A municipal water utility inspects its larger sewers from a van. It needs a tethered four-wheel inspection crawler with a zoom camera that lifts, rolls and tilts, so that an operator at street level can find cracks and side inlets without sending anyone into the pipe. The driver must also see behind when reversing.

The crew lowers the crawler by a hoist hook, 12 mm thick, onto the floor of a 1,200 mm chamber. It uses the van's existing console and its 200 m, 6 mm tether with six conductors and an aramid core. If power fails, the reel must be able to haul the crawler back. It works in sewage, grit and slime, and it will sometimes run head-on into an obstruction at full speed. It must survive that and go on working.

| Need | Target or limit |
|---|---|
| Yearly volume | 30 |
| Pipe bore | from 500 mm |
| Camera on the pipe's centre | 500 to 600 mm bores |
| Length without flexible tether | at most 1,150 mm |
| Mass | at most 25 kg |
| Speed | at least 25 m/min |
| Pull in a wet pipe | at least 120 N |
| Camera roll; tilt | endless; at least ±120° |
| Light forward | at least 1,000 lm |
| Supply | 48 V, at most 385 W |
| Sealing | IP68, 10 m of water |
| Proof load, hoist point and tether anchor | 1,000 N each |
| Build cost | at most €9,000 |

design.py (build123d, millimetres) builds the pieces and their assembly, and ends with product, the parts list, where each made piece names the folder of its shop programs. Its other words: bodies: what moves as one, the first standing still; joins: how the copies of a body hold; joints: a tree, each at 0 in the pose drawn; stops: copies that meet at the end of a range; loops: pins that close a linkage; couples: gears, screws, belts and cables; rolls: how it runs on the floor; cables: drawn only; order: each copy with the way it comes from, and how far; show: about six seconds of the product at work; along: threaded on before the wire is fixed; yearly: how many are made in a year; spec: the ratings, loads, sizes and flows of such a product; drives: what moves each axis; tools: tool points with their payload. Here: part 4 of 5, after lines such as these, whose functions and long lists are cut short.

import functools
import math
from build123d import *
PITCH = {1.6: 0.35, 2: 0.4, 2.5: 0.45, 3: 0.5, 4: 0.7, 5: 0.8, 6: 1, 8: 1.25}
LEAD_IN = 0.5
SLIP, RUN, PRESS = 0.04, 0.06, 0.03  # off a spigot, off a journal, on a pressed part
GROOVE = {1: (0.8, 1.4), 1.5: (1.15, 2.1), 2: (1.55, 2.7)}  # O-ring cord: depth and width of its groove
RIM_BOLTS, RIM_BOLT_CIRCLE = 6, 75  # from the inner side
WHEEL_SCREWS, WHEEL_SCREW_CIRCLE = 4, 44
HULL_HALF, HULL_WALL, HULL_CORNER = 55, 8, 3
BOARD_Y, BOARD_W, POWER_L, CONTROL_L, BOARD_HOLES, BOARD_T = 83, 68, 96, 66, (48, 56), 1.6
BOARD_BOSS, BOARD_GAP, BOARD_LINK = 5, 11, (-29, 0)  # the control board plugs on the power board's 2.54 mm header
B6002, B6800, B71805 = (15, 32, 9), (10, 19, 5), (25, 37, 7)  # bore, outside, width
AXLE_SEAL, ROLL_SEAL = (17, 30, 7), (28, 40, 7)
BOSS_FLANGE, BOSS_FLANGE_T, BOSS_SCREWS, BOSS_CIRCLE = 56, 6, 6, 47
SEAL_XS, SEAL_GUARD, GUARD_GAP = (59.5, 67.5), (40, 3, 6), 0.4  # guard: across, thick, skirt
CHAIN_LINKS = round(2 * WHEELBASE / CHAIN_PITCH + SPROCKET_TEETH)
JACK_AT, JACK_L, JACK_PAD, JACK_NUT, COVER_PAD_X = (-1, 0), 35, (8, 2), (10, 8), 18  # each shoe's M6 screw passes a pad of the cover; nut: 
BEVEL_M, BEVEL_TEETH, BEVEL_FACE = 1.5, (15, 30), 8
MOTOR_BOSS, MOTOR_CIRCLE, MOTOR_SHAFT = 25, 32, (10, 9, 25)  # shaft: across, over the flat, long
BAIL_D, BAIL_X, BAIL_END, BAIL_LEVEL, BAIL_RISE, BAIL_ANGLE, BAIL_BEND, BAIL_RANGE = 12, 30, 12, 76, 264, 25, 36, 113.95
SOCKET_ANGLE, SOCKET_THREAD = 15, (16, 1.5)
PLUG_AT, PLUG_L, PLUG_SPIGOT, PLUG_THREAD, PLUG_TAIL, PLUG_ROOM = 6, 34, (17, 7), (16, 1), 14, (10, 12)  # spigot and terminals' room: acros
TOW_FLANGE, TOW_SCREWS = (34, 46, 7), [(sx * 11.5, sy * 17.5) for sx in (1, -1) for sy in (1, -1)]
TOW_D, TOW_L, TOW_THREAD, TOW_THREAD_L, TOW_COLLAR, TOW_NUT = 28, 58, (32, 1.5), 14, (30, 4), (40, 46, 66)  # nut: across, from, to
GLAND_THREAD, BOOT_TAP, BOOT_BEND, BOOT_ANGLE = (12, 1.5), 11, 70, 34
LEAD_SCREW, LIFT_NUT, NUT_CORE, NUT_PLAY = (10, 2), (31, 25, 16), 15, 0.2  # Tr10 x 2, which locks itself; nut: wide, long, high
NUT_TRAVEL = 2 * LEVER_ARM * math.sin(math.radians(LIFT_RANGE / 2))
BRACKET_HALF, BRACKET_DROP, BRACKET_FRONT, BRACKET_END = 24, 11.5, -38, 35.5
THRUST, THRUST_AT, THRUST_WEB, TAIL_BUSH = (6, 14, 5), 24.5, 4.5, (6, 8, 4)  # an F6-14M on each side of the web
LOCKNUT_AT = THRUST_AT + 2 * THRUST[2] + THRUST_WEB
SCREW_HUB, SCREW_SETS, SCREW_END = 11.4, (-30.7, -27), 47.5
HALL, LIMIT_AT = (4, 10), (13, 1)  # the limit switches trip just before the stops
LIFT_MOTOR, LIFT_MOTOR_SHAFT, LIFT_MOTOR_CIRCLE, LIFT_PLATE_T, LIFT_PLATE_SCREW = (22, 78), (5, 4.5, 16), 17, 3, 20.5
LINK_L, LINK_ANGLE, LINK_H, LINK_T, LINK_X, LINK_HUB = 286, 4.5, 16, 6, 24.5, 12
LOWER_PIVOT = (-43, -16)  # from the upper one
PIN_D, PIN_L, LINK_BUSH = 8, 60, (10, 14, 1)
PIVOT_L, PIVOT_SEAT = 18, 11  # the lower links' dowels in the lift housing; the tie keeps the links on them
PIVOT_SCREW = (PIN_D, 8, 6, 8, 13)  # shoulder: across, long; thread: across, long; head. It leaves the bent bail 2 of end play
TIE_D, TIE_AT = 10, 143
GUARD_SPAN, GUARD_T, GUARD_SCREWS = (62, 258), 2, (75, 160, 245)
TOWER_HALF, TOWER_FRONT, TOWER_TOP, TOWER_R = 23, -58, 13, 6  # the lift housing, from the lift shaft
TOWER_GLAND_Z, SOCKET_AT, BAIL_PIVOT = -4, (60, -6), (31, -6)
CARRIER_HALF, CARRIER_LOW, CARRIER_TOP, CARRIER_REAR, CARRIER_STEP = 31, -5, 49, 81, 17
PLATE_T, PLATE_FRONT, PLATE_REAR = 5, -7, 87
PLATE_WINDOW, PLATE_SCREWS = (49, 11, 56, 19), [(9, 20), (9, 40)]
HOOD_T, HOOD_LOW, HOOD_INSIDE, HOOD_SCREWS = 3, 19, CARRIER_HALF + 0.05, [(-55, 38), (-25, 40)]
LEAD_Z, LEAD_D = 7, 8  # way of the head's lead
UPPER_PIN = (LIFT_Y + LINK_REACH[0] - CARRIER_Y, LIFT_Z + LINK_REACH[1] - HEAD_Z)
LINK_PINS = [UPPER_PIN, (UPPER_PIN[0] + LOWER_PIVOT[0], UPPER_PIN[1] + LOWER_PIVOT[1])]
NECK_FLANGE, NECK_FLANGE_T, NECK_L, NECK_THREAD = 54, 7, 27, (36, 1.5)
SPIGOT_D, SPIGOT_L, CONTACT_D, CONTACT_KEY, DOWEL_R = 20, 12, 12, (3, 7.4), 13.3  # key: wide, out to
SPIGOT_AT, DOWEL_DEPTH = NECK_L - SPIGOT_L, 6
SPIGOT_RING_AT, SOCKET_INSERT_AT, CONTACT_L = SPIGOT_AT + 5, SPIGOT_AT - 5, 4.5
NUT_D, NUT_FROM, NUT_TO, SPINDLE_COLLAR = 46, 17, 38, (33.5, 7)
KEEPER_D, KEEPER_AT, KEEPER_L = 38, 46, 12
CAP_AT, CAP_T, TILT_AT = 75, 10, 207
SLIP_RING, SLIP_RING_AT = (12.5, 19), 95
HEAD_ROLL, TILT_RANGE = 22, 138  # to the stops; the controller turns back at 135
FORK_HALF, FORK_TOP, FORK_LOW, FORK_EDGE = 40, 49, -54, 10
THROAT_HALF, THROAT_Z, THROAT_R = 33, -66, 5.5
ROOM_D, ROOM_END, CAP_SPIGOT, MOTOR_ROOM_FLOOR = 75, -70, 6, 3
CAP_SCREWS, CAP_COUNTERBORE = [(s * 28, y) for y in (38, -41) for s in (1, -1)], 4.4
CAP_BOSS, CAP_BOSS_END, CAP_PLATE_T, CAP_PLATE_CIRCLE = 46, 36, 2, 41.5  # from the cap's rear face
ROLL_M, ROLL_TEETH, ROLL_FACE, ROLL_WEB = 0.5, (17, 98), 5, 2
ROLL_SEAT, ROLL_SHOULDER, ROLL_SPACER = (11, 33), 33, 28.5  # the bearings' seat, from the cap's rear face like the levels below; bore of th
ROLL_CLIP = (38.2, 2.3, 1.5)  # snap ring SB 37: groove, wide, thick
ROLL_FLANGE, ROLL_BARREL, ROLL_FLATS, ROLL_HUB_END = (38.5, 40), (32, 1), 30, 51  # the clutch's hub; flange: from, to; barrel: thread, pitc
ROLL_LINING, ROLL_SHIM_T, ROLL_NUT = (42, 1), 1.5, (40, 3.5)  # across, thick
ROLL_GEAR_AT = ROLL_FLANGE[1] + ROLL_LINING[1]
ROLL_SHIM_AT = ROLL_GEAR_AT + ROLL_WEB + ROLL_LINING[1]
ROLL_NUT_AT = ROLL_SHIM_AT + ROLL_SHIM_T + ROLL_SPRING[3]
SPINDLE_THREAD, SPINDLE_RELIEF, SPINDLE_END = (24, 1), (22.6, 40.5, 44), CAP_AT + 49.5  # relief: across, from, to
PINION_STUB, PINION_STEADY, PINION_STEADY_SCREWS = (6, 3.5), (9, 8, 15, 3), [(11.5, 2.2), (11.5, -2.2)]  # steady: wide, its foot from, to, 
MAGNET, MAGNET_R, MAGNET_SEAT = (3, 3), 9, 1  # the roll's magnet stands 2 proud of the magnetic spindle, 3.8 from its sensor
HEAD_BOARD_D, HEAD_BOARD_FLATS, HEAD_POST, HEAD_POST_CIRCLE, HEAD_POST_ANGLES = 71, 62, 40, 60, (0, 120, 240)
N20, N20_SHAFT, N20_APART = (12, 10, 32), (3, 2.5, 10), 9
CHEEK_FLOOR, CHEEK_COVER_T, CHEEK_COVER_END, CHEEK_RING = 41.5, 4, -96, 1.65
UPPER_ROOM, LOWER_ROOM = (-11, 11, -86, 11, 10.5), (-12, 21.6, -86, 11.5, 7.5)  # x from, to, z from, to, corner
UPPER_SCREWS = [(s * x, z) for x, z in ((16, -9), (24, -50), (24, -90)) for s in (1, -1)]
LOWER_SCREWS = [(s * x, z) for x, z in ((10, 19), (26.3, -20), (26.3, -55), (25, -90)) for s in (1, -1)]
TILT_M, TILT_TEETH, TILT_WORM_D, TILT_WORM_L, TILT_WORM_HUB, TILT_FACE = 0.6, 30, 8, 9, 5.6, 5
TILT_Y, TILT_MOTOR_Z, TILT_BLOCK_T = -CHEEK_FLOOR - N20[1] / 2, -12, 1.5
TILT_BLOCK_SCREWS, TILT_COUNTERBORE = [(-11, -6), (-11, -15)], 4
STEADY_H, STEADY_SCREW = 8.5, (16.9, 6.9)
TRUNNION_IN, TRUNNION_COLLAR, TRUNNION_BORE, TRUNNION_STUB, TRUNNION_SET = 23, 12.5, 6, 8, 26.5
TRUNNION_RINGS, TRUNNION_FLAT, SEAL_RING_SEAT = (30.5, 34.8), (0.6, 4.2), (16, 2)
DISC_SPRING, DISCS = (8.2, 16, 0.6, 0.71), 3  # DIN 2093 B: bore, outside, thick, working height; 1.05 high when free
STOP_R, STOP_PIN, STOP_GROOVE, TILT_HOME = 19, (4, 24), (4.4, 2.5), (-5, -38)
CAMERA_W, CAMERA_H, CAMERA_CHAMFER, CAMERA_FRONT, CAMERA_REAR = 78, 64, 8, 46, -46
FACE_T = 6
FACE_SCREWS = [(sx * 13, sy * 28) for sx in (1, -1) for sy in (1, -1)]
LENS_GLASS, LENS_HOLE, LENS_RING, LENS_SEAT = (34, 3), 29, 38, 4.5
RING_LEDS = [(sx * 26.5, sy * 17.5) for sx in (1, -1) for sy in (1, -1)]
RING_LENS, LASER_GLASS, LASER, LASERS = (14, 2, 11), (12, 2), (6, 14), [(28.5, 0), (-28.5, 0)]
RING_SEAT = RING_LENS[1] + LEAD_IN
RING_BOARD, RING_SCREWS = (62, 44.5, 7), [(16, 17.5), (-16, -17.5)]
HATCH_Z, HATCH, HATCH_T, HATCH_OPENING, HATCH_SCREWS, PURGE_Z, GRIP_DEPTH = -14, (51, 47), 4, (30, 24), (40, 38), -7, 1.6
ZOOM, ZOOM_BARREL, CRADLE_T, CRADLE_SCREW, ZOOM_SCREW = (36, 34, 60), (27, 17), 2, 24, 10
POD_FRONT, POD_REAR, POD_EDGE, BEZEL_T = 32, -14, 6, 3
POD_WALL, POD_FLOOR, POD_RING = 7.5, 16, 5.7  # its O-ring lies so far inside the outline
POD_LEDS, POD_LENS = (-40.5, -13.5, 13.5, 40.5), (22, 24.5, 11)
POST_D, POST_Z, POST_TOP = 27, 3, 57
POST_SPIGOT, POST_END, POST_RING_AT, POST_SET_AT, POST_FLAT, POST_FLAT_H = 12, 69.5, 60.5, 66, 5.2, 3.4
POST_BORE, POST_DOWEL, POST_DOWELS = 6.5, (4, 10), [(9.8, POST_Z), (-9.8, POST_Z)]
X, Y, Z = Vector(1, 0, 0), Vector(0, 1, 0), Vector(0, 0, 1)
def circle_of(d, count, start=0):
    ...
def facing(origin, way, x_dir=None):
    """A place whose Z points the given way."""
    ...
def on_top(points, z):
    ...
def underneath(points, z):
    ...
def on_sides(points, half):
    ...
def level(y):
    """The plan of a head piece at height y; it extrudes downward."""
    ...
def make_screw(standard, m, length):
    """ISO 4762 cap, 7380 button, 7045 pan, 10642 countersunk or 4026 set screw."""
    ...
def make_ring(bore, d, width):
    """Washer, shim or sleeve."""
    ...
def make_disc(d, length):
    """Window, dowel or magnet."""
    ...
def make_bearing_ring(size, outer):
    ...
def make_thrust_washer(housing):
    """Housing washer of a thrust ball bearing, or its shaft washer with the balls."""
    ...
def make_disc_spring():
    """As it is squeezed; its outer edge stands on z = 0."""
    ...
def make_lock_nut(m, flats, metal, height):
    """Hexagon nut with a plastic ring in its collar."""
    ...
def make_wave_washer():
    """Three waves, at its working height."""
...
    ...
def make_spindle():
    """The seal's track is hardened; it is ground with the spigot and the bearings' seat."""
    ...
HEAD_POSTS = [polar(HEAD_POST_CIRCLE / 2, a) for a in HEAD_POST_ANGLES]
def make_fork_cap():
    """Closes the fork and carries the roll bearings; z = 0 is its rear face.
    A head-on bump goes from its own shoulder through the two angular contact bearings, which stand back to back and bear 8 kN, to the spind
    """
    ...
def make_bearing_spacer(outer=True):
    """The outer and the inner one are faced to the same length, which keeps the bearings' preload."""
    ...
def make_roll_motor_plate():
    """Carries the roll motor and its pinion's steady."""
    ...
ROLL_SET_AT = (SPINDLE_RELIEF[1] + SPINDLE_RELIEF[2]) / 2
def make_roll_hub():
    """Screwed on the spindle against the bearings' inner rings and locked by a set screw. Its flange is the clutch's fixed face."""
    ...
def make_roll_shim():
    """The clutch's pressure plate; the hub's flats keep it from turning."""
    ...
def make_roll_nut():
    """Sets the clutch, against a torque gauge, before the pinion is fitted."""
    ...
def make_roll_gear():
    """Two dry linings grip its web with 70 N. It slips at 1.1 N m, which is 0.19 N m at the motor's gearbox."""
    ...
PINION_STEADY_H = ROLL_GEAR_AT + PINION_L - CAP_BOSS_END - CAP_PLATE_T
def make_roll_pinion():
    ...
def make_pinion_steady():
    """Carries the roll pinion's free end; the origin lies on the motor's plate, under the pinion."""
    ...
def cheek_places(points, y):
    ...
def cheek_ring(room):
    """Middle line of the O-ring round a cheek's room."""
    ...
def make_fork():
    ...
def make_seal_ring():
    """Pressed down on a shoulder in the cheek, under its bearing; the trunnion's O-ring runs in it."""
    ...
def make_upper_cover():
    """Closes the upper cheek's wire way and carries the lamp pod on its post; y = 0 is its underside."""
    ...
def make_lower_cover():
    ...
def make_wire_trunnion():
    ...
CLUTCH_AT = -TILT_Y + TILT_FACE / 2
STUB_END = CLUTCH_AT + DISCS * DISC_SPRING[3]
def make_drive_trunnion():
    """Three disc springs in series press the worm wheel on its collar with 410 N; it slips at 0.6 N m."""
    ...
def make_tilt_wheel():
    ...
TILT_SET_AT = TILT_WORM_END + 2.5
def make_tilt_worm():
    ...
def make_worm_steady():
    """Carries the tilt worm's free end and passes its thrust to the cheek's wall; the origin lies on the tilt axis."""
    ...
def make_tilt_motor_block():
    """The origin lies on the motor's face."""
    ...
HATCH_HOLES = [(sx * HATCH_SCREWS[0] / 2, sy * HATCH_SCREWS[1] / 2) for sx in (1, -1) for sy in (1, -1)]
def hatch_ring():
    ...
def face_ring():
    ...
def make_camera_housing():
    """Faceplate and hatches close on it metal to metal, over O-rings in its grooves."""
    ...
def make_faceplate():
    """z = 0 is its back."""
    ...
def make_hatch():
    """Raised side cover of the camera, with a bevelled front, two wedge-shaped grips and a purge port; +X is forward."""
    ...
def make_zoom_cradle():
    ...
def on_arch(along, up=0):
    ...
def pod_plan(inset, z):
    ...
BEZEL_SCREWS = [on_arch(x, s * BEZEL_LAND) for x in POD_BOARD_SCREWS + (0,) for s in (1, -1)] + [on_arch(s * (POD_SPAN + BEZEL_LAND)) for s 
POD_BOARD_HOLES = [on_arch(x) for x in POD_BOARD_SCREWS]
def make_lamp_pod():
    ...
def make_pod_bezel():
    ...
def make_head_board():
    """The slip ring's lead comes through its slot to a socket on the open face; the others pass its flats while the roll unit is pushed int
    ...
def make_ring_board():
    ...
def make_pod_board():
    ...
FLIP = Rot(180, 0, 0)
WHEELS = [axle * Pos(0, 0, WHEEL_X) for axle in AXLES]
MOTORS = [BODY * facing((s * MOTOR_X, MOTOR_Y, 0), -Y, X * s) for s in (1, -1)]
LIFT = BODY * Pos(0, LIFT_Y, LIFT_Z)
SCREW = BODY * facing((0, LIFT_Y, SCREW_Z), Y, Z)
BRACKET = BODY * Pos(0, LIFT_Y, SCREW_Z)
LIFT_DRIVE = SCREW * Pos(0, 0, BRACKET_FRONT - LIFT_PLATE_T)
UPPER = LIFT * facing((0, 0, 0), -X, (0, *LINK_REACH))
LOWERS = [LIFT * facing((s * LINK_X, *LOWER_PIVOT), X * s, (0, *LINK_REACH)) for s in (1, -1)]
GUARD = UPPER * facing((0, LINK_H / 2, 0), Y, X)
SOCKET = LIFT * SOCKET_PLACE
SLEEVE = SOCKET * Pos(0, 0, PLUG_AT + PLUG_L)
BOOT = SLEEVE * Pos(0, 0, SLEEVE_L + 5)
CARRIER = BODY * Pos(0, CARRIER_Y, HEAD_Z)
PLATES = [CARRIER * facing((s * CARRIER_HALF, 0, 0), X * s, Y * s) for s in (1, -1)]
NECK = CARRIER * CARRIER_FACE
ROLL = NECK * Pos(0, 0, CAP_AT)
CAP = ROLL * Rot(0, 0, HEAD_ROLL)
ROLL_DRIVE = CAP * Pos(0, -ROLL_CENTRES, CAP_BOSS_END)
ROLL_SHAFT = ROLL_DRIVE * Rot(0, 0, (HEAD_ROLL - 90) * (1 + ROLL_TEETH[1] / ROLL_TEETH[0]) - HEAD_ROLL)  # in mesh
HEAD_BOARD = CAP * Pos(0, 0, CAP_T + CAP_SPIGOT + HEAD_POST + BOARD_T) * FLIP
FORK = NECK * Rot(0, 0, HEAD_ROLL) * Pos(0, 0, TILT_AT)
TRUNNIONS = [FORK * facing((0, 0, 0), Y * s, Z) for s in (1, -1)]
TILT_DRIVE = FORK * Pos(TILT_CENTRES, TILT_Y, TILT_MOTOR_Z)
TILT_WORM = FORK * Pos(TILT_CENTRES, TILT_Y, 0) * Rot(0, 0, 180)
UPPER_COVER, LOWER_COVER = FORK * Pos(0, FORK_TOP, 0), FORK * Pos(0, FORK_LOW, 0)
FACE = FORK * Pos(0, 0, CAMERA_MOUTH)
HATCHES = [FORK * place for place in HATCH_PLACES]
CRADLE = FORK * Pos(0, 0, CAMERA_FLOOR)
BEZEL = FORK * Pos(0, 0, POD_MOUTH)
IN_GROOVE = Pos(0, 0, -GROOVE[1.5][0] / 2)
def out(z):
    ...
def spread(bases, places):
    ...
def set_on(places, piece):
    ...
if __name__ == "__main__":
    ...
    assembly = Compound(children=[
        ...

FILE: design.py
        *set_on([SCREW * facing((LIFT_MOTOR_SHAFT[1] - LIFT_MOTOR_SHAFT[0] / 2 + 4, 0, z), X) for z in SCREW_SETS], make_screw(4026, 3, 4)),  # Lift set screw
        SCREW * out(BRACKET_FRONT + 0.2) * make_bearing_ring(B6800, True),  # Screw bearing outer ring-1
        SCREW * out(BRACKET_FRONT + 0.2) * make_bearing_ring(B6800, False),  # Screw bearing inner ring-1
        SCREW * out(THRUST_AT + THRUST[2] + (THRUST_WEB - TAIL_BUSH[2]) / 2) * make_ring(TAIL_BUSH[0] + 0.03, TAIL_BUSH[1] + PRESS, TAIL_BUSH[2]),  # Tail bush-1
        *set_on([SCREW * out(THRUST_AT), SCREW * out(LOCKNUT_AT) * FLIP], make_thrust_washer(False)),  # Thrust bearing shaft washer
        *set_on([SCREW * out(THRUST_AT), SCREW * out(LOCKNUT_AT) * FLIP], make_thrust_washer(True)),  # Thrust bearing housing washer
        SCREW * out(LOCKNUT_AT) * make_lock_nut(6, 10, 5.2, 7),  # Thrust nut-1
        LIFT_DRIVE * make_lift_motor_plate(),  # Lift motor plate-1
        LIFT_DRIVE * make_gear_motor(*LIFT_MOTOR, 10, LIFT_MOTOR_CIRCLE, 4, 2, LIFT_MOTOR_SHAFT, 45),  # Lift motor-1
        LIFT_DRIVE * make_motor_shaft(LIFT_MOTOR_SHAFT),  # Lift motor shaft-1
        *set_on(spread(LIFT_DRIVE, on_top(circle_of(LIFT_MOTOR_CIRCLE, 4, 45), LIFT_PLATE_T)), make_screw(10642, 2, 6)),  # Lift motor screw
        *set_on(spread(LIFT_DRIVE, underneath(circle_of(2 * LIFT_PLATE_SCREW, 2, 90), 0)), make_screw(4762, 3, 8)),  # Lift plate screw
        *set_on([UPPER * out(s * (LINK_X + LINK_T / 2)) for s in (-1, 1)], make_upper_link()),  # Upper link
        *set_on(spread(LIFT, on_sides([(0, 0)], LINK_X + LINK_T)), make_ring(5.3, 15, 1.2)),  # Lift washer
        *set_on(spread(LIFT, on_sides([(0, 0)], LINK_X + LINK_T + 1.2)), make_screw(7380, 5, 10)),  # Lift shaft screw
        GUARD * make_link_guard(),  # Link guard-1
        *set_on(spread(GUARD, on_top(GUARD_HOLES, GUARD_T)), make_screw(7380, 3, 8)),  # Guard screw
        *set_on(LOWERS, make_lower_link()),  # Lower link
        LOWERS[0] * Pos(TIE_AT, 0, -LINK_X) * make_link_tie(),  # Link tie-1
        *set_on(spread(LOWERS, [Pos(TIE_AT, 0, LINK_T)]), make_screw(10642, 5, 16)),  # Tie screw
        *set_on(spread(CARRIER, on_sides([UPPER_PIN], LINK_X)) + spread(LOWERS, [Pos(), Pos(LINK_L, 0, 0)]), make_link_bush()),  # Link bush
        *set_on(spread(LIFT, on_sides([LOWER_PIVOT], LINK_X + LINK_T - PIVOT_L)), make_disc(PIN_D, PIVOT_L)),  # Link pivot
        *set_on([CARRIER * facing((-PIN_L / 2, y, z), X) for y, z in LINK_PINS], make_disc(PIN_D, PIN_L)),  # Link pin
        LIFT * TOWER_GLAND * make_gland(),  # Gland-1
        CARRIER * CARRIER_GLAND * make_gland(),  # Gland-2
        SOCKET * make_tether_socket(),  # Tether socket-1
        SOCKET * make_tow_tube(),  # Tow tube-1
        *set_on(spread(SOCKET, on_top(TOW_SCREWS, TOW_FLANGE[2])), make_screw(4762, 5, 14)),  # Tow screw
        SOCKET * make_tow_nut(),  # Tow nut-1
        SOCKET * out(PLUG_AT) * make_tether_plug(),  # Tether plug-1
        SLEEVE * out(PLUG_SPIGOT[1] / 2) * make_o_ring(14.5, 1.5),  # Plug O-ring-1
        SLEEVE * make_tether_sleeve(),  # Tether sleeve-1
        SLEEVE * make_tether_potting(),  # Tether potting-1
        BOOT * make_tether_boot(),  # Tether boot-1
        LIFT * Pos(0, *BAIL_PIVOT) * make_bail(),  # Bail-1
        *set_on(spread(LIFT, on_sides([BAIL_PIVOT], TOWER_HALF)), make_shoulder_screw(*PIVOT_SCREW)),  # Bail pivot
        CARRIER * make_carrier(),  # Carrier-1
        PLATES[0] * make_carrier_plate(),  # Left plate-1
        PLATES[1] * make_carrier_plate(-1),  # Right plate-1
        CARRIER * make_hood(),  # Hood-1
        *set_on(spread(CARRIER, on_sides(PLATE_SCREWS, CARRIER_HALF + PLATE_T)), make_screw(10642, 5, 12)),  # Plate screw
        *set_on(spread(CARRIER, on_sides(HOOD_SCREWS, CARRIER_HALF + PLATE_T)), make_screw(10642, 5, 12)),  # Hood screw
        NECK * make_head_socket(),  # Head socket-1
        NECK * Pos(0, LEAD_Z, -GROOVE[1.5][0] / 2) * make_o_ring(10, 1.5),  # Socket O-ring-1
        *set_on(spread(NECK, on_top(NECK_SCREWS, NECK_FLANGE_T)), make_screw(4762, 4, 16)),  # Neck screw
        NECK * Pos(0, DOWEL_R, NECK_L - DOWEL_DEPTH) * make_disc(3, 10),  # Neck dowel-1
        NECK * out(SOCKET_INSERT_AT) * make_contact_insert(False),  # Socket insert-1
        NECK * out(SPIGOT_AT) * make_contact_insert(True),  # Plug insert-1
        NECK * make_spindle(),  # Spindle-1
        NECK * out(SPIGOT_RING_AT) * make_o_ring(17.5, 1.5),  # Spindle O-ring-1
        NECK * make_coupling_nut(),  # Coupling nut-1
        NECK * out(KEEPER_AT) * make_nut_keeper(),  # Nut keeper-1
        NECK * facing((ROLL_SEAL[0] / 2 + 5, 0, KEEPER_AT + KEEPER_L / 2), X) * make_screw(4026, 4, 5),  # Keeper set screw-1
        NECK * out(CAP_AT - GUARD_GAP) * make_roll_guard(),  # Roll guard-1
        NECK * out(SLIP_RING_AT) * make_slip_ring(),  # Slip ring-1
        ROLL * make_roll_hub(),  # Roll hub-1
        ROLL * facing((SPINDLE_RELIEF[0] / 2 + 4, 0, ROLL_SET_AT), X) * make_screw(4026, 3, 4),  # Roll hub set screw-1
        *set_on(spread(ROLL, [out(ROLL_FLANGE[1]), out(ROLL_GEAR_AT + ROLL_WEB)]), make_ring(ROLL_BARREL[0] + 0.2, *ROLL_LINING)),  # Roll lining
        ROLL * out(ROLL_GEAR_AT) * make_roll_gear(),  # Roll gear-1
        ROLL * out(ROLL_SHIM_AT) * make_roll_shim(),  # Roll shim-1
        ROLL * out(ROLL_SHIM_AT + ROLL_SHIM_T) * make_wave_washer(),  # Roll clutch spring-1
        ROLL * out(ROLL_NUT_AT) * make_roll_nut(),  # Roll nut-1
        ROLL * facing((0, ROLL_BARREL[0] / 2 + 4, ROLL_NUT_AT + ROLL_NUT[1] / 2), Y) * make_screw(4026, 2, 4),  # Roll nut set screw-1
        NECK * Pos(0, MAGNET_R, SPINDLE_END - MAGNET_SEAT) * make_disc(*MAGNET),  # Home magnet-1
        CAP * make_fork_cap(),  # Fork cap-1
        CAP * out(CAP_T + CAP_SPIGOT / 2) * make_o_ring(72.5, 1.5),  # Cap O-ring-1
        CAP * out(ROLL_SEAL[2] + 0.3) * FLIP * make_shaft_seal(ROLL_SEAL),  # Roll seal-1
        *set_on(spread(CAP, [out(ROLL_SEAT[0]), out(ROLL_SEAT[1] - B71805[2])]), make_bearing_ring(B71805, True)),  # Roll bearing outer ring
        *set_on(spread(CAP, [out(ROLL_SEAT[0]), out(ROLL_SEAT[1] - B71805[2])]), make_bearing_ring(B71805, False)),  # Roll bearing inner ring
        CAP * out(ROLL_SEAT[0] + B71805[2]) * make_bearing_spacer(),  # Bearing spacer-1
        ROLL * out(ROLL_SEAT[0] + B71805[2]) * make_bearing_spacer(False),  # Inner spacer-1
        CAP * out(ROLL_SEAT[0] - ROLL_CLIP[2]) * make_clip(ROLL_CLIP[0] - 2 * ROLL_CLIP[1], ROLL_CLIP[0], ROLL_CLIP[2], 6),  # Roll circlip-1
        CAP * out(CAP_BOSS_END) * make_roll_motor_plate(),  # Roll motor plate-1
        *set_on(spread(CAP, on_top(circle_of(CAP_PLATE_CIRCLE, 4, 45), CAP_BOSS_END + CAP_PLATE_T)), make_screw(10642, 2, 6)),  # Roll plate screw
        ROLL_DRIVE * make_micro_motor(),  # Roll motor-1
        ROLL_SHAFT * make_motor_shaft(N20_SHAFT, 4, 1),  # Roll motor shaft-1
        *set_on(spread(ROLL_DRIVE, on_top(circle_of(N20_APART, 2), CAP_PLATE_T)), make_screw(7045, 1.6, 4)),  # Roll motor screw
        ROLL_SHAFT * out(ROLL_GEAR_AT - CAP_BOSS_END) * make_roll_pinion(),  # Roll pinion-1
        ROLL_DRIVE * out(CAP_PLATE_T) * make_pinion_steady(),  # Pinion steady-1
        *set_on(spread(ROLL_DRIVE, on_top(PINION_STEADY_SCREWS, CAP_PLATE_T + PINION_STEADY_H)), make_screw(4762, 2, 14)),  # Pinion steady screw
        *set_on(spread(CAP, on_top(HEAD_POSTS, CAP_T + CAP_SPIGOT)), make_standoff(HEAD_POST)),  # Head board post
        HEAD_BOARD * make_head_board(),  # Head board-1
        *set_on(spread(HEAD_BOARD, underneath(HEAD_POSTS, 0)), make_screw(7380, 3, 6)),  # Head board screw
        FORK * make_fork(),  # Fork-1
        *set_on(spread(CAP, underneath(CAP_SCREWS, CAP_COUNTERBORE)), make_screw(4762, 4, 12)),  # Cap screw
        *set_on(spread(TRUNNIONS, [out(THROAT_HALF)]), make_seal_ring()),  # Seal ring
        *set_on(spread(TRUNNIONS, [out(CHEEK_FLOOR - B6800[2])]), make_bearing_ring(B6800, True)),  # Tilt bearing outer ring
        *set_on(spread(TRUNNIONS, [out(CHEEK_FLOOR - B6800[2])]), make_bearing_ring(B6800, False)),  # Tilt bearing inner ring
        TRUNNIONS[0] * make_wire_trunnion(),  # Wire trunnion-1
        TRUNNIONS[1] * make_drive_trunnion(),  # Drive trunnion-1
        *set_on(spread(TRUNNIONS, [out(z) for z in TRUNNION_RINGS]), make_o_ring(8.5, 1)),  # Trunnion O-ring
        *set_on(spread(FORK, on_top(circle_of(2 * TRUNNION_SET, 2, 90), B6800[0] / 2 - TRUNNION_FLAT[0] + 8)), make_screw(4026, 3, 8)),  # Trunnion set screw
        FORK * facing((0, TILT_Y, 0), -Y, X) * make_tilt_wheel(),  # Tilt wheel-1
        *set_on([TRUNNIONS[1] * out(CLUTCH_AT + (k + k % 2) * DISC_SPRING[3]) * Rot(180 * k, 0, 0) for k in range(DISCS)], make_disc_spring()),  # Clutch spring
        TRUNNIONS[1] * out(STUB_END) * make_ring(3.2, 12, 0.8),  # Clutch washer-1
        TRUNNIONS[1] * out(STUB_END + 0.8) * make_screw(7380, 3, 6),  # Clutch screw-1
        TILT_DRIVE * make_tilt_motor_block(),  # Tilt motor block-1
        *set_on(spread(TILT_DRIVE, cheek_places(TILT_BLOCK_SCREWS, TILT_COUNTERBORE - N20[1] / 2)), make_screw(4762, 2.5, 10)),  # Tilt block screw
        TILT_DRIVE * make_micro_motor(),  # Tilt motor-1
        TILT_WORM * out(TILT_MOTOR_Z) * make_motor_shaft(N20_SHAFT, 4, 1),  # Tilt motor shaft-1
        *set_on(spread(TILT_DRIVE, on_top(circle_of(N20_APART, 2), TILT_BLOCK_T)), make_screw(7045, 1.6, 4)),  # Tilt motor screw
        TILT_WORM * make_tilt_worm(),  # Tilt worm-1
        TILT_WORM * facing((N20_SHAFT[1] - N20_SHAFT[0] / 2 + 2, 0, TILT_SET_AT), X) * make_screw(4026, 2, 2),  # Tilt set screw-1
        FORK * make_worm_steady(),  # Worm steady-1
        FORK * cheek_places([STEADY_SCREW], -CHEEK_FLOOR - STEADY_H)[0] * make_screw(4762, 2, 12),  # Steady screw-1
        FORK * facing((0, FORK_LOW, STOP_R), Y) * make_disc(*STOP_PIN),  # Stop pin-1
        FORK * facing((TILT_HOME[0], -THROAT_HALF - 1, TILT_HOME[1]), -Y) * make_disc(*HALL),  # Tilt sensor-1
        FORK * facing((TILT_HOME[0], -CAMERA_H / 2, TILT_HOME[1]), Y) * make_disc(*MAGNET),  # Tilt magnet-1
        UPPER_COVER * make_upper_cover(),  # Upper cover-1
        LOWER_COVER * make_lower_cover(),  # Lower cover-1
        UPPER_COVER * level(-GROOVE[1.5][0] / 2).location * make_cord_ring(cheek_ring(UPPER_ROOM)),  # Upper O-ring-1

        LOWER_COVER * level(GROOVE[1.5][0] / 2).location * make_cord_ring(cheek_ring(LOWER_ROOM)),  # Lower O-ring-1
        *set_on(spread(UPPER_COVER, cheek_places(UPPER_SCREWS, CHEEK_COVER_T)), make_screw(10642, 2.5, 8)),  # Upper cover screw
        *set_on(spread(LOWER_COVER, cheek_places(LOWER_SCREWS, -CHEEK_COVER_T)), make_screw(10642, 2.5, 8)),  # Lower cover screw
        FORK * make_camera_housing(),  # Camera housing-1
        CRADLE * make_zoom_cradle(),  # Zoom cradle-1
        CRADLE * out(CRADLE_T) * make_zoom_block(),  # Zoom camera-1
        *set_on(spread(CRADLE, underneath(circle_of(2 * ZOOM_SCREW, 2), 0)), make_screw(10642, 2, 6)),  # Zoom screw
        *set_on(spread(CRADLE, on_top(circle_of(2 * CRADLE_SCREW, 2), CRADLE_T)), make_screw(4762, 2.5, 6)),  # Cradle screw
        FACE * make_faceplate(),  # Faceplate-1
        FACE * IN_GROOVE * make_cord_ring(face_ring()),  # Face O-ring-1
        *set_on(spread(FACE, on_top(FACE_SCREWS, FACE_T)), make_screw(10642, 2.5, 12)),  # Face screw
        FACE * out(FACE_T - LENS_SEAT) * make_disc(*LENS_GLASS),  # Front window-1
        *set_on(spread(FACE, on_top(RING_LEDS, FACE_T - RING_SEAT)), make_ring_lens()),  # Ring lens
        *set_on(spread(FACE, on_top(LASERS, FACE_T - RING_SEAT)), make_disc(*LASER_GLASS)),  # Laser window
        *set_on(spread(FACE, on_top(LASERS, FACE_T - RING_SEAT - LASER[1])), make_disc(*LASER)),  # Laser
        FACE * out(-BOARD_T) * make_ring_board(),  # Ring board-1
        *set_on(spread(FACE, underneath(RING_SCREWS, -BOARD_T)), make_screw(4762, 2, 5)),  # Ring board screw
        *set_on(HATCHES, make_hatch()),  # Hatch
        *set_on(spread(HATCHES, [IN_GROOVE]), make_cord_ring(hatch_ring())),  # Hatch O-ring
        *set_on(spread(HATCHES, on_top(HATCH_HOLES, HATCH_T)), make_screw(10642, 2, 8)),  # Hatch screw
        *set_on(spread(HATCHES, [Pos(PURGE_Z, 0, HATCH_T)]), make_purge_plug()),  # Purge plug
        FORK * make_lamp_pod(),  # Lamp pod-1
        FORK * facing((0, POST_RING_AT, POST_Z), Y) * make_o_ring(9.5, 1.5),  # Post O-ring-1
        *set_on(spread(FORK, cheek_places(POST_DOWELS, POST_TOP - POST_DOWEL[1] / 2)), make_disc(*POST_DOWEL)),  # Pod dowel
        FORK * Pos(0, POST_SET_AT, POST_Z + POST_FLAT + 5) * make_screw(4026, 3, 5),  # Pod set screw-1
        FORK * out(POD_FLOOR) * make_pod_board(),  # Pod board-1
        *set_on(spread(FORK, on_top(POD_BOARD_HOLES, POD_FLOOR + BOARD_T)), make_screw(4762, 2, 6)),  # Pod board screw
        BEZEL * make_pod_bezel(),  # Pod bezel-1
        BEZEL * IN_GROOVE * make_cord_ring(pod_plan(POD_RING, 0)),  # Pod O-ring-1
        *set_on(spread(BEZEL, on_top([on_arch(x) for x in POD_LEDS], 0)), make_pod_lens()),  # Pod lens
        *set_on(spread(BEZEL, on_top(BEZEL_SCREWS, BEZEL_T)), make_screw(10642, 2, 8)),  # Bezel screw
    ])


# ---- The product
ALU, BRASS, STAINLESS, SHEET, BRONZE, NBR = "aluminium 6061-T6", "brass C360", "stainless steel 303", "stainless steel 304", "phosphor bronze", "rubber NBR"
BLUE, BRIGHT, STEEL, BLACK = "#0a6cf0 anodised aluminium", "aluminium", "stainless steel", "black rubber"  # BRIGHT pieces are anodised clear where they are exposed, the hull and its cover too
MADE = {
    (BRASS, "brass"): ["Roll gear"],
    (BRONZE, "bronze"): ["Pinion bush", "Lift bush", "Lift nut", "Tilt wheel", "Tilt motor block", "Worm steady", "Pinion steady"],
    (ALU, BRIGHT): ["Hull", "Top cover", "Motor mount", "Hub", "Outer rim", "Inner rim", "Upright", "Crosspiece", "Lift housing", "Screw bracket", "Bearing spacer", "Inner spacer", "Bail rest"],
    (ALU, BLUE): ["Carrier", "Fork cap", "Fork", "Upper cover", "Lower cover", "Camera housing", "Hatch", "Lamp pod"],
    (STAINLESS, STEEL): ["Axle boss", "Seal guard", "Rear port", "Lift screw", "Lift lever", "Link tie", "Tether sleeve", "Tow tube", "Tow nut", "Hood", "Head socket", "Nut keeper", "Coupling nut",
                         "Roll hub", "Roll nut", "Roll pinion", "Wire trunnion", "Drive trunnion", "Tilt worm", "Faceplate", "Seal ring"],
    ("stainless steel 420", STEEL): ["Lift shaft", "Axle", "Spindle"],
    (SHEET, STEEL): ["Lift motor plate", "Upper link", "Lower link", "Link guard", "Bail", "Left plate", "Right plate", "Roll motor plate", "Roll shim", "Zoom cradle", "Pod bezel", "Ballast plate"],
    ("acetal (POM)", "white plastic"): ["Chain shoe", "Chain rail"],
    ("acetal (POM)", "black plastic"): ["Roll guard"],
    ("PA12", "white plastic"): ["Chain guard"],
    ("FR4", "green plastic"): ["Power board", "Control board", "Head board"],
    ("FR4", "black plastic"): ["Ring board"],
    ("FR4", "white plastic"): ["Pod board"],
}
# Every screw takes medium threadlocker.
SCREWS = {
    "ISO7380 M4x12": ["Cover screw"], "ISO7380 M4x8": ["Clip screw"], "ISO7380 M3x6": ["Board screw", "Head board screw", "Clutch screw", "Chain guard screw"], "ISO7380 M3x8": ["Guard screw"],
    "ISO7380 M5x10": ["Lift shaft screw"], "ISO7380 M8x12": ["Hub screw"],
    "ISO4762 M2x5": ["Ring board screw"], "ISO4762 M2x6": ["Pod board screw"], "ISO4762 M2x12": ["Steady screw"], "ISO4762 M2.5x6": ["Cradle screw"], "ISO4762 M2.5x10": ["Tilt block screw"], "ISO4762 M3x8": ["Lift plate screw"],
    "ISO4762 M3x10": ["Port screw"], "ISO4762 M4x10": ["Boss screw"], "ISO4762 M4x12": ["Frame screw", "Motor screw", "Housing screw", "Cap screw"], "ISO4762 M4x16": ["Neck screw"], "ISO4762 M4x35": ["Bracket screw"],
    "ISO4762 M2x14": ["Pinion steady screw"], "ISO4762 M4x6": ["Resistor screw"], "ISO4762 M4x20": ["Rest screw"], "ISO4762 M5x12": ["Rim bolt"], "ISO4762 M5x14": ["Tow screw"], "ISO4762 M5x40": ["Mount screw"],
    "ISO10642 M2x6": ["Lift motor screw", "Roll plate screw", "Zoom screw"], "ISO10642 M2x8": ["Hatch screw", "Bezel screw"], "ISO10642 M2.5x8": ["Upper cover screw", "Lower cover screw"],
    "ISO10642 M2.5x12": ["Face screw"], "ISO10642 M4x8": ["Nose screw", "Blanking screw"], "ISO10642 M4x10": ["Rail screw"], "ISO10642 M4x20": ["Crosspiece screw"], "ISO10642 M5x12": ["Plate screw", "Hood screw"],
    "ISO10642 M5x16": ["Tie screw", "Ballast screw"], "ISO10642 M5x30": ["Wheel screw"], "ISO7045 M1.6x4": ["Tilt motor screw", "Roll motor screw"],
    "ISO4026 M2x2": ["Tilt set screw"], "ISO4026 M3x4": ["Lift set screw", "Roll hub set screw"], "ISO4026 M3x5": ["Port set screw", "Pod set screw"], "ISO4026 M3x8": ["Trunnion set screw"], "ISO4026 M4x5": ["Keeper set screw"], "ISO4026 M6x35": ["Shoe screw"],
    "ISO2338 8x60": ["Link pin"], "ISO2338 8x18": ["Link pivot"], "ISO2338 3x10": ["Neck dowel"], "ISO2338 4x10": ["Pod dowel"], "ISO2338 4x24": ["Mount dowel", "Stop pin"], "DIN6799 12": ["Axle clip"],
    "ISO7040 M6": ["Thrust nut"],
}
O_RINGS = {"Boss": "35.5x1.5", "Port": "27.5x1.5", "Lift": "12.5x1.5", "Plug": "14.5x1.5", "Socket": "10x1.5", "Spindle": "17.5x1.5", "Cap": "72.5x1.5", "Trunnion": "8.5x1", "Post": "9.5x1.5"}
BEARINGS = {"Axle": 6002, "Web": 6800, "Screw": 6800, "Tilt": 6800}


def unit(name, material, finish, grams, *threads):
    return {"bought": name, "material": material, "finish": finish, "grams": grams, **({"threads": list(threads)} if threads else {})}


def thread(male, m, z0, z1, pitch=None, at=(0, 0)):
    return {"male": male, "d": m, "pitch": pitch or PITCH[m], "from": [*at, z0], "to": [*at, z1]}


def face_threads(points, m, depth):
    return [thread(False, m, 0, -depth, at=at) for at in points]


DRIVE_MOTOR = "planetary gear motor 42 mm, 48 V, 75 W, 33:1, 90 rpm, 5.8 N m, 2 A, Hall encoder"
LIFT_GEAR_MOTOR = "planetary gear motor 22 mm, 12 V, 10 W, 60 rpm, 1 N m, 1 A, encoder"
ROLL_MOTOR = "micro metal gear motor N20, 1000:1, 12 V, 25 rpm, 0.22 N m, encoder"
TILT_MOTOR = "micro metal gear motor N20, 210:1, 12 V, 125 rpm, 0.05 N m, encoder"
TYRE = "pneumatic tyre 2.50-4 with inner tube, 216 x 66, 75 kg"
NEEDLE_BEARING = "drawn cup needle bearing HK1512, 15 x 21 x 12"
ROLL_BEARING = "angular contact ball bearing 71805, 25 x 37 x 7, 25 degrees, for pairing, greased"
HALL_SWITCH = "Hall switch in a 4 x 10 sleeve, three wires, 3.3 V"
pieces = {name: {"folder": name.lower().replace(" ", "_"), "material": material, "finish": finish} for (material, finish), names in MADE.items() for name in names}
pieces |= {name: {"bought": size, "material": "stainless steel A2", "finish": STEEL} for size, names in SCREWS.items() for name in names}
pieces |= {f"{name} O-ring": {"bought": f"ORING {size}", "material": NBR} for name, size in O_RINGS.items()}
pieces |= {f"{name} bearing {ring} ring": {"bought": f"BEARING {size}"} for name, size in BEARINGS.items() for ring in ("outer", "inner")}
pieces |= {
    "Cover O-ring": unit("O-ring 290 x 2, NBR", NBR, BLACK, 4),  # stretched round the plug, so that it stays in its groove along the straight sides
    "Housing O-ring": unit("O-ring 91 x 1.5, NBR", NBR, BLACK, 1),
    "Upper O-ring": unit("O-ring 72 x 1.5, NBR", NBR, BLACK, 0.5),
    "Lower O-ring": unit("O-ring 81 x 1.5, NBR", NBR, BLACK, 0.6),
    "Face O-ring": unit("O-ring 72 x 1.5, NBR", NBR, BLACK, 0.5),
    "Hatch O-ring": unit("O-ring 35 x 1.5, NBR", NBR, BLACK, 0.25),
    "Pod O-ring": unit("O-ring 84 x 1.5, NBR", NBR, BLACK, 0.6),
    "Roll bearing outer ring": unit(ROLL_BEARING, "bearing steel", "steel", 14),
    "Roll bearing inner ring": unit(ROLL_BEARING, "bearing steel", "steel", 7),
    "Thrust bearing shaft washer": unit("thrust ball bearing F6-14M, 6 x 14 x 5", "bearing steel", "steel", 2.3),
    "Thrust bearing housing washer": unit("thrust ball bearing F6-14M, 6 x 14 x 5", "bearing steel", "steel", 1.2),
    "Needle bearing cup": unit(NEEDLE_BEARING, "case-hardened sheet steel", "bright steel", 6.05),
    "Needle bearing needles": unit(NEEDLE_BEARING, "bearing steel 100Cr6 needles in a steel cage", "bright steel", 4.95),
    "Tail bush": unit("sintered bronze bush 6 x 8 x 4", "bronze", "bronze", 0.7),
    "Axle seal": unit("rotary shaft seal 17 x 30 x 7, pressure type for 5 bar, nbr, stainless spring", NBR, BLACK, 7),
    "Roll seal": unit("rotary shaft seal 28 x 40 x 7, pressure type for 5 bar, nbr, stainless spring", NBR, BLACK, 9),
    "Axle key": unit("parallel key DIN 6885 A 5 x 5 x 28", "steel C45", "steel", 5.3),
    "Hub key": unit("parallel key DIN 6885 A 5 x 5 x 16", SHEET, STEEL, 3),
    "Clutch spring": unit("disc spring DIN 2093 B, 16 x 8.2 x 0.6, 410 N", "spring steel 51CrV4", "blackened steel", 0.7) | {"flexible": True},
    "Shoe nut": unit("sealing nut M6 with polyamide ring, 10 across flats, 8 high, stainless", SHEET, STEEL, 3.3, thread(False, 6, 0, JACK_NUT[1])),
    "Shoe pad": unit("hardened thrust pad 8 x 2", "steel, hardened", "steel", 0.8),
    "Lead clip": unit("nylon P-clip 4 mm, 10 wide, M4, black", "PA6", "black plastic", 0.55) | {"flexible": True},
    "Brake resistor": unit("thick-film power resistor 6R8, SOT-227, rated 600 W on a heat sink at 85 C", "copper", "black plastic", 30),  # set in heat paste
    "Heat sensor": unit("NTC thermistor 10 k, B 3988, in an M4 ring lug", "copper", "tin", 1),
    "Tether potting": unit("polyurethane potting resin for submerged cable joints", "polyurethane resin", "black plastic", 11),
    "Wear strip": unit("self-adhesive UHMW-PE wear strip 10 x 2, 300 long", "PE", "white plastic", 5.6),
    "Link header": unit("pin header 2 x 10, 2.54 mm pitch, 3 A", "PBT", "black plastic", 1.3),
    "Link socket": unit("socket strip 2 x 10, 2.54 mm pitch, 3 A", "PBT", "black plastic", 1.6),
    "Limit switch": unit(HALL_SWITCH, "PBT", "black plastic", 1),
    "Tilt sensor": unit(HALL_SWITCH, "PBT", "black plastic", 1),
    "Roll clutch spring": unit("wave spring washer for bearing 6203, 39.6 x 33.2 x 0.5, 70 N", "spring steel", "bright steel", 1.4) | {"flexible": True},
    "Roll lining": unit("friction ring for slip hubs 42 x 32.2 x 1, dry friction 0.4", "phenolic laminate", "brown plastic", 1),
    "Roll nut set screw": unit("set screw with nylon tip M2 x 4", "stainless steel A2", STEEL, 0.1, thread(True, 2, 0, -4)),
    "Axle shim": unit("shim ring 15 x 20 x 1", "steel", "steel", 1),
    "Hub washer": unit("large washer ISO 7093 M8", SHEET, STEEL, 6),
    "Lift washer": unit("large washer DIN 9021 M5", SHEET, STEEL, 1.5),
    "Clutch washer": unit("large washer 3.2 x 12 x 0.8", SHEET, STEEL, 0.7),
    "Roll circlip": unit("snap ring for bores SB 37, 1.5 thick, groove 38.2 x 1.6", "spring steel", "blackened steel", 2.9) | {"flexible": True},
    "Bevel wheel": unit("bevel gear, module 1.5, 30 teeth, hardened, bore 15 with keyway", "steel 16MnCr5, hardened", "steel", 82),
    "Bevel pinion": unit("bevel pinion, module 1.5, 15 teeth, hardened 60 HRC, ground shank 15, D bore 10", "steel 16MnCr5, hardened", "steel", 34),
    "Front sprocket": unit("sprocket 05B-1, 15 teeth, bore 15, keyway 5", "steel C45, hardened", "steel", 35),
    "Rear sprocket": unit("sprocket 05B-1, 15 teeth, long hub, bore 15, keyway 5", "steel C45, hardened", "steel", 74),
    "Chain": unit(f"roller chain 05B-1, simplex, {CHAIN_LINKS} pitches, riveted endless", "steel", "grey steel", 130),  # drawn as one closed piece
    "Drive motor": unit(DRIVE_MOTOR, "steel", "blackened steel", 830, *face_threads(circle_of(MOTOR_CIRCLE, 4, 45), 4, 8)),
    "Drive motor shaft": unit(DRIVE_MOTOR, "steel C45", "steel", 20),
    "Lift motor": unit(LIFT_GEAR_MOTOR, "steel", "blackened steel", 150, *face_threads(circle_of(LIFT_MOTOR_CIRCLE, 4, 45), 2, 4)),
    "Lift motor shaft": unit(LIFT_GEAR_MOTOR, "steel C45", "steel", 4),
    "Roll motor": unit(ROLL_MOTOR, "steel", "zinc steel", 11, *face_threads(circle_of(N20_APART, 2), 1.6, 3)),
    "Roll motor shaft": unit(ROLL_MOTOR, "steel", "steel", 1),
    "Tilt motor": unit(TILT_MOTOR, "steel", "zinc steel", 10, *face_threads(circle_of(N20_APART, 2), 1.6, 3)),
    "Tilt motor shaft": unit(TILT_MOTOR, "steel", "steel", 1),
    "Tyre": unit(TYRE, "rubber", BLACK, 520),
    "Inner tube": unit(TYRE, "butyl rubber", BLACK, 130),
    "Rear window": unit("toughened glass window 24 x 3", "glass", "clear", 3.4),
    "Front window": unit("sapphire window 34 x 3", "glass", "clear", 11),
    "Laser window": unit("dark filter glass window 12 x 2", "glass", "black plastic", 0.6),
    "Ring lens": unit("LED lens 14 mm, 60 degrees", "PC", "white plastic", 0.5),
    "Pod lens": unit("LED collimator lens 22 mm, 30 degrees", "PC", "clear", 3),
    "Laser": unit("laser module 6 x 14, 5 V, 1 mW, 650 nm", "brass", "brass", 2),
    "Rear camera": unit("colour camera module 19 mm with LED ring, 12 V 1.5 W", "aluminium", "black paint", 18),
    "Zoom camera": unit("10x zoom block camera, 1/4 inch, autofocus, 12 V 2.5 W", "aluminium", "black paint", 110, *[thread(False, 2, 0, 5, at=at) for at in circle_of(2 * ZOOM_SCREW, 2)]),
    "Slip ring": unit("capsule slip ring 12.5 mm, 12 ways, 2 A, gold contacts", "PC", "black plastic", 8),
    "Socket insert": unit("keyed connector insert 12 mm, 12 sockets, 3 A", "PBT", "black plastic", 1.5),
    "Plug insert": unit("keyed connector insert 12 mm, 12 pins, 3 A", "PBT", "black plastic", 1.5),
    **{name: {"bought": "MAGNET 3x3"} for name in ("Home magnet", "Tilt magnet", "Lift magnet")},
    "Fill valve": unit("Schrader tank valve M8 with O-ring and cap", "brass", "brass", 12, thread(True, 8, 0, -HULL_WALL)),
    "Purge plug": unit("sealing screw M3 with O-ring under its head", SHEET, STEEL, 2.5, thread(True, 3, 0, -HATCH_T)),
    "Board post": unit("hexagon standoff M3 x 11, male-female", "brass", "nickel", 2.4, thread(True, 3, 0, -6), thread(False, 3, BOARD_GAP, BOARD_GAP - 7)),
    "Head board post": unit("hexagon standoff M3 x 40, male-female", "brass", "nickel", 8, thread(True, 3, 0, -6), thread(False, 3, HEAD_POST, HEAD_POST - 7)),
    "Eye bolt": unit("eye bolt DIN580 M8, 140 kg, stainless steel A2", SHEET, STEEL, 47, thread(True, 8, 0, -13)),
    "Link bush": unit("flanged bronze bush 8 x 10 x 7", "bronze", "bronze", 2),
    "Bail pivot": unit("shoulder screw 8 x 8, M6, stainless", SHEET, STEEL, 9, thread(True, 6, 0, -8)),
    "Gland": unit("brass cable gland M12 x 1.5 with O-ring, IP68", "brass", "nickel", 14, thread(True, GLAND_THREAD[0], 0, -7, GLAND_THREAD[1])),
    "Tether boot": unit("cable gland M12 x 1.5 with O-ring and bend protection, IP68", "PA6", "grey plastic", 9, thread(True, GLAND_THREAD[0], -5, -13, GLAND_THREAD[1])),
    "Tether socket": unit("keyed bulkhead connector, 6 pins, 8 A, IP68, M16 with O-ring", SHEET, STEEL, 45, thread(True, SOCKET_THREAD[0], 0, -11, SOCKET_THREAD[1])),
    "Tether plug": unit("keyed push-on cable plug, 6 sockets, 8 A, IP68, M16 tail with O-ring spigot", SHEET, STEEL, 45, thread(True, PLUG_THREAD[0], PLUG_L + PLUG_SPIGOT[1] - LEAD_IN, PLUG_L + PLUG_TAIL, PLUG_THREAD[1])),
}
pieces["Head socket"]["threads"] = [thread(True, NECK_THREAD[0], NUT_FROM - 2, NECK_L, NECK_THREAD[1])]
pieces["Coupling nut"]["threads"] = [thread(False, NECK_THREAD[0], NUT_FROM, NECK_L + SPINDLE_COLLAR[1] - 5, NECK_THREAD[1])]
pieces["Tow tube"]["threads"] = [thread(True, TOW_THREAD[0], TOW_L - TOW_THREAD_L, TOW_L, TOW_THREAD[1])]
pieces["Tow nut"]["threads"] = [thread(False, TOW_THREAD[0], TOW_NUT[1], TOW_L + TOW_COLLAR[1] - 5, TOW_THREAD[1])]
pieces["Spindle"]["threads"] = [thread(True, SPINDLE_THREAD[0], CAP_AT + SPINDLE_RELIEF[2], SPINDLE_END, SPINDLE_THREAD[1])]
pieces["Roll hub"]["threads"] = [thread(False, SPINDLE_THREAD[0], SPINDLE_RELIEF[2], ROLL_HUB_END, SPINDLE_THREAD[1]), thread(True, ROLL_BARREL[0], ROLL_SHIM_AT + ROLL_SHIM_T, ROLL_HUB_END, ROLL_BARREL[1])]
pieces["Roll nut"]["threads"] = [thread(False, ROLL_BARREL[0], 0, ROLL_NUT[1], ROLL_BARREL[1])]
pieces["Lift screw"]["threads"] = [thread(True, LEAD_SCREW[0], *SCREW_THREAD, LEAD_SCREW[1]), thread(True, THRUST[0], LOCKNUT_AT - 1.5, SCREW_END)]
pieces["Lift nut"]["threads"] = [thread(False, LEAD_SCREW[0], 0, 0, LEAD_SCREW[1]) | {"from": [0, -LIFT_NUT[1] / 2, 0], "to": [0, LIFT_NUT[1] / 2, 0]}]


def copies(name, count, batch=1):
    """The names of one batch of so many copies."""
    return [f"{name}-{(batch - 1) * count + k + 1}" for k in range(count)]


def each(names, k=1):
    return [f"{name}-{k}" for name in names.split(", ")]


def spot(place, point=(0, 0, 0)):
    return [round(v, 3) for v in (place * Pos(point)).position]


def way(place, direction=Z):
    return [round(v, 6) for v in (place * Pos(direction)).position - place.position]


def put(names, direction, travel=40, **more):
    return {"put": [names] if isinstance(names, str) else names, "from": list(direction), "travel": travel, **more}


def start(*names):
    return {"put": list(names)}


def group(name, *steps):
    return {"group": name, "steps": list(steps)}


def wrap(name):
    """An O-ring is stretched or folded into its groove, and a snap ring is wound into its own."""
    return {"put": [name], "in_place": "opened"}


def bearing(name, k=1):
    return each(f"{name} bearing outer ring, {name} bearing inner ring", k)


def thrust_bearing(k):
    return each("Thrust bearing housing washer, Thrust bearing shaft washer", k)


WHEEL_NAMES = ["left front wheel", "left rear wheel", "right front wheel", "right rear wheel"]


def wheel_body(k):
    gears = each("Bevel wheel, Front sprocket", (k + 1) // 2) if k % 2 else [f"Rear sprocket-{k // 2}"]
    return (each("Axle, Axle bearing inner ring, Web bearing inner ring, Axle shim, Axle clip, Axle key, Seal guard, Hub key, Hub, Hub washer, Hub screw, Tyre, Inner tube, Outer rim, Inner rim", k) + gears
            + copies("Rim bolt", RIM_BOLTS, k) + copies("Wheel screw", WHEEL_SCREWS, k))


bodies = {
    "hull": ["Hull-1"],
    **{name: wheel_body(k + 1) for k, name in enumerate(WHEEL_NAMES)},
    "left pinion": each("Drive motor shaft, Bevel pinion", 1) + copies("Needle bearing needles", 2, 1),
    "right pinion": each("Drive motor shaft, Bevel pinion", 2) + copies("Needle bearing needles", 2, 2),
    "lift screw": each("Lift motor shaft, Lift screw, Screw bearing inner ring, Thrust nut") + copies("Thrust bearing shaft washer", 2) + copies("Lift set screw", 2),
    "lift nut": ["Lift nut-1"],
    "upper links": each("Lift shaft, Lift lever, Lift magnet, Link guard") + [c for n in ("Upper link", "Lift washer", "Lift shaft screw", "Link bush") for c in copies(n, 2)] + copies("Guard screw", 6),
    "lower links": copies("Lower link", 2) + ["Link tie-1"] + copies("Tie screw", 2) + copies("Link bush", 6)[2:],
    "carrier": each("Carrier, Left plate, Right plate, Hood, Head socket, Socket O-ring, Neck dowel, Socket insert, Plug insert, Spindle, Spindle O-ring, Coupling nut, Nut keeper, Keeper set screw, "
                    "Roll guard, Slip ring, Inner spacer, Roll hub, Roll hub set screw, Roll gear, Roll shim, Roll clutch spring, Roll nut, Roll nut set screw, Home magnet") + ["Gland-2"]
               + [c for n in ("Link pin", "Roll bearing inner ring", "Roll lining") for c in copies(n, 2)] + [c for n in ("Plate screw", "Hood screw", "Neck screw") for c in copies(n, 4)],
    "fork": each("Fork, Fork cap, Cap O-ring, Roll seal, Bearing spacer, Roll circlip, Roll motor plate, Roll motor, Pinion steady, Head board, Tilt motor block, Tilt motor, Upper cover, Lower cover, Upper O-ring, Lower O-ring, Worm steady, Steady screw, "
                 "Stop pin, Tilt sensor, Lamp pod, Post O-ring, Pod set screw, Pod board, Pod bezel, Pod O-ring")
            + [c for n, count in (("Roll bearing outer ring", 2), ("Roll plate screw", 4), ("Roll motor screw", 2), ("Pinion steady screw", 2), ("Head board post", 3), ("Head board screw", 3), ("Cap screw", 4), ("Seal ring", 2), ("Tilt bearing outer ring", 2),
                                  ("Tilt block screw", 2), ("Tilt motor screw", 2), ("Upper cover screw", 6), ("Lower cover screw", 8), ("Pod dowel", 2), ("Pod board screw", 2), ("Pod lens", 4), ("Bezel screw", 8)) for c in copies(n, count)],
    "roll pinion": each("Roll motor shaft, Roll pinion"),
    "tilt worm": each("Tilt motor shaft, Tilt worm, Tilt set screw"),
    "camera": each("Camera housing, Wire trunnion, Drive trunnion, Tilt wheel, Clutch washer, Clutch screw, Tilt magnet, Zoom cradle, Zoom camera, Faceplate, Face O-ring, Front window, Ring board")
              + [c for n, count in (("Tilt bearing inner ring", 2), ("Clutch spring", DISCS), ("Trunnion O-ring", 4), ("Trunnion set screw", 2), ("Zoom screw", 2), ("Cradle screw", 2), ("Face screw", 4), ("Ring lens", 4), ("Laser window", 2),
                                    ("Laser", 2), ("Ring board screw", 2), ("Hatch", 2), ("Hatch O-ring", 2), ("Hatch screw", 8), ("Purge plug", 2)) for c in copies(n, count)],
    "bail": ["Bail-1"],
}
# Only the axles' inner ends are slip fits, so that no press force passes the web bearings' balls; removable retaining compound (Loctite 641) keeps those rings from creeping.
# The lift bushes and seal rings are pressed in with retaining compound, which seals their seats.
joins = [
    *[pair for k in range(1, 5) for pair in ([f"Axle bearing outer ring-{k}", f"Axle boss-{k}", "press"], [f"Axle bearing inner ring-{k}", f"Axle-{k}", "press"],
                                             [f"Web bearing outer ring-{k}", "Hull-1", "press"], [f"Web bearing inner ring-{k}", f"Axle-{k}", "glue"],
                                             *[[seal, f"Axle boss-{k}", "press"] for seal in copies("Axle seal", 2, k)],
                                             [f"Ring lens-{k}", "Faceplate-1", "glue"], [f"Pod lens-{k}", "Pod bezel-1", "glue"])],
    *[pair for k in (1, 2) for pair in ([f"Pinion bush-{k}", "Motor mount-1", "press"], [f"Lift bush-{k}", "Lift housing-1", "press"], [f"Seal ring-{k}", "Fork-1", "press"], [f"Link bush-{k}", f"Upper link-{k}", "press"],
                                        *[[bush, f"Lower link-{k}", "press"] for bush in copies("Link bush", 2, k + 1)], [f"Link pin-{k}", "Carrier-1", "press"], [f"Link pivot-{k}", "Lift housing-1", "press"],
                                        [f"Roll bearing outer ring-{k}", "Fork cap-1", "press"], [f"Roll bearing inner ring-{k}", "Spindle-1", "press"], [f"Tilt bearing outer ring-{k}", "Fork-1", "press"],
                                        *[[cup, "Motor mount-1", "press"] for cup in copies("Needle bearing cup", 2, k)], [f"Mount dowel-{k}", "Hull-1", "press"], [f"Pod dowel-{k}", "Upper cover-1", "press"],
                                        [f"Laser window-{k}", "Faceplate-1", "glue"], [f"Laser-{k}", "Faceplate-1", "glue"], [f"Limit switch-{k}", "Screw bracket-1", "glue"], [f"Wear strip-{k}", "Hull-1", "glue"],
                                        [f"Shoe pad-{k}", f"Chain shoe-{k}", "press"])],
    ["Tilt bearing inner ring-1", "Wire trunnion-1", "press"], ["Tilt bearing inner ring-2", "Drive trunnion-1", "press"],
    ["Screw bearing outer ring-1", "Screw bracket-1", "press"], ["Screw bearing inner ring-1", "Lift screw-1", "press"], ["Tail bush-1", "Screw bracket-1", "press"],
    ["Roll seal-1", "Fork cap-1", "press"], ["Roll guard-1", "Spindle-1", "press"], ["Neck dowel-1", "Head socket-1", "press"], ["Stop pin-1", "Fork-1", "press"],
    # windows, inserts, magnets and sensors are bonded with epoxy; the roll pinion takes retaining compound
    ["Rear window-1", "Rear port-1", "glue"], ["Front window-1", "Faceplate-1", "glue"], ["Socket insert-1", "Head socket-1", "glue"], ["Plug insert-1", "Spindle-1", "glue"],
    ["Slip ring-1", "Spindle-1", "glue"], ["Home magnet-1", "Spindle-1", "glue"], ["Roll pinion-1", "Roll motor shaft-1", "glue"],
    ["Lift magnet-1", "Lift lever-1", "glue"], ["Tilt magnet-1", "Camera housing-1", "glue"], ["Tilt sensor-1", "Fork-1", "glue"], ["Tether potting-1", "Tether sleeve-1", "glue"],
    ["Link header-1", "Power board-1", "solder"], ["Link socket-1", "Control board-1", "solder"],
]


def hinge(name, on, moves, place, axis, **more):
    return {"name": name, "type": "hinge", "on": on, "moves": moves, "at": spot(place), "axis": list(axis), **more}


AHEAD, HEAD_UP, HEAD_LEFT = -Y, Vector(way(FORK, Y)), Vector(way(FORK, X))
joints = [
    *[hinge(name, "hull", name, wheel, X) for name, wheel in zip(WHEEL_NAMES, WHEELS)],
    *[hinge(name, "hull", name, motor, AHEAD) for name, motor in zip(("left pinion", "right pinion"), MOTORS)],
    hinge("lift", "hull", "lift nut", BRACKET, -Y, type="slide", range=[0, round(NUT_TRAVEL, 1)]),
    hinge("lift screw", "hull", "lift screw", SCREW, Y),
    hinge("upper links", "hull", "upper links", LIFT, -X),
    hinge("lower links", "hull", "lower links", LIFT * Pos(0, *LOWER_PIVOT), -X),
    hinge("carrier", "upper links", "carrier", CARRIER * Pos(0, *UPPER_PIN), X),
    hinge("head roll", "carrier", "fork", CAP, AHEAD),
    hinge("roll pinion", "fork", "roll pinion", ROLL_DRIVE, AHEAD),
    hinge("camera tilt", "fork", "camera", FORK, HEAD_UP, range=[-TILT_RANGE, TILT_RANGE]),
    hinge("tilt worm", "fork", "tilt worm", TILT_WORM, AHEAD),
    hinge("bail", "hull", "bail", LIFT * Pos(0, *BAIL_PIVOT), X, range=[0, BAIL_RANGE], holds_by="hand"),
]
couples = [
    *[couple for k, (side, sense) in enumerate((("left", 1), ("right", -1)), 1) for couple in (
        {"follows": f"{side} pinion", "drive": f"{side} front wheel", "ratio": sense * BEVEL_TEETH[1] / BEVEL_TEETH[0], "between": each("Bevel pinion, Bevel wheel", k)},
        {"follows": f"{side} rear wheel", "drive": f"{side} front wheel", "between": each("Rear sprocket, Front sprocket", k), "belt": f"Chain-{k}"})],
    {"follows": "lift screw", "drive": "lift", "ratio": 360 / LEAD_SCREW[1], "between": each("Lift screw, Lift nut")},
    {"follows": "roll pinion", "drive": "head roll", "ratio": ROLL_TEETH[1] / ROLL_TEETH[0], "between": each("Roll pinion, Roll gear")},
    {"follows": "tilt worm", "drive": "camera tilt", "ratio": TILT_TEETH, "between": each("Tilt worm, Tilt wheel")},
]
drives = [
    *[{"joint": f"{side} front wheel", "by": each("Drive motor, Drive motor shaft", k), "rated": 11, "peak": 18, "speed": 270} for k, side in enumerate(("left", "right"), 1)],
    {"joint": "lift", "by": each("Lift motor, Lift motor shaft"), "rated": 800, "peak": 800, "speed": 2},  # 1 N m, where its bridge limits it, at a friction of 0.2: 32 N m on the links
    {"joint": "head roll", "by": each("Roll motor, Roll motor shaft"), "rated": 0.95, "peak": 1.1, "speed": 26},  # the clutch slips at the peak
    {"joint": "camera tilt", "by": each("Tilt motor, Tilt motor shaft"), "rated": 0.5, "peak": 0.6, "speed": 25},  # the clutch slips at the peak
]


def axle_steps(k):
    """The sealed stub axle of one wheel is pushed through its gears."""
    side = X if k < 3 else -X
    inner_seal, outer_seal = copies("Axle seal", 2, k)
    return [
        group(f"stub axle {k}", start(f"Axle boss-{k}"), put(bearing("Axle", k), -side, 15), put(inner_seal, side, 20), put(outer_seal, side, 12), wrap(f"Boss O-ring-{k}"),
              put(f"Axle-{k}", side, 80), put(f"Axle shim-{k}", -side, 50), put(f"Axle key-{k}", Z, 12)),
        put(f"@stub axle {k}", side, 70), put(copies("Boss screw", BOSS_SCREWS, k), side, 20), put(f"Axle clip-{k}", Z, 55),
    ]


def chain_steps(k):
    """An endless chain is laid round its two loose sprockets and slid onto its rail."""
    return [group(f"chain {k}", start(*each("Front sprocket, Rear sprocket", k)), {"put": [f"Chain-{k}"], "in_place": "wound"}), put(f"@chain {k}", X if k == 1 else -X, 20)]


def wheel_steps(k):
    side = X if k < 3 else -X
    return [
        put(f"Seal guard-{k}", side, 45), put(f"Hub key-{k}", Z, 12), put(f"Hub-{k}", side, 40), put(f"Hub washer-{k}", side, 15), put(f"Hub screw-{k}", side, 20),
        group(f"wheel {k}", start(*each("Tyre, Inner tube", k)), put(f"Inner rim-{k}", -side, 40), put(f"Outer rim-{k}", side, 60), put(copies("Rim bolt", RIM_BOLTS, k), -side, 45)),
        put(f"@wheel {k}", side, 45), put(copies("Wheel screw", WHEEL_SCREWS, k), side, 55),
    ]


def pair(name, travel, count=1):
    """Left and right copies, each from its own side."""
    return [put(copies(name, count, k), side, travel) for k, side in ((1, X), (2, -X))]


TAILWARD, LINK_UP = Vector(way(SOCKET)), Vector(way(GUARD))
order = [
    start("Hull-1"), put(copies("Mount dowel", 2), Z, 40), put(copies("Nose screw", 2), AHEAD, 15), put("Fill valve-1", Y, 15), put(copies("Wear strip", 2), Z, 65),
    *[put(bearing("Web", k), X if k < 3 else -X, 70) for k in range(1, 5)],
    group("drive", start("Motor mount-1"), *[put(each("Needle bearing cup, Needle bearing needles", k), Y, 35) for k in (2, 1, 4, 3)], put(copies("Pinion bush", 2), AHEAD, 65),
          *[put(each("Drive motor, Drive motor shaft", k), Y, 40) for k in (1, 2)], put(copies("Motor screw", 8), AHEAD, 95), put(copies("Bevel pinion", 2), AHEAD, 90), *pair("Chain rail", 15), *pair("Rail screw", 15, 2),
          *chain_steps(1), *chain_steps(2)),
    put("@drive", Z, 70), put(copies("Mount screw", 2), Z, 65), {"put": copies("Bevel wheel", 2), "path": [[0, -8, 0], [0, 0, 70]]},
    *[step for k in range(1, 5) for step in axle_steps(k)],
    put("Brake resistor-1", Z, 65), put("Heat sensor-1", Z, 65), put(copies("Resistor screw", 2), Z, 65),
    group("power board", start("Power board-1"), put("Link header-1", Z, 25)), group("control board", start("Control board-1"), put("Link socket-1", -Z, 12)),
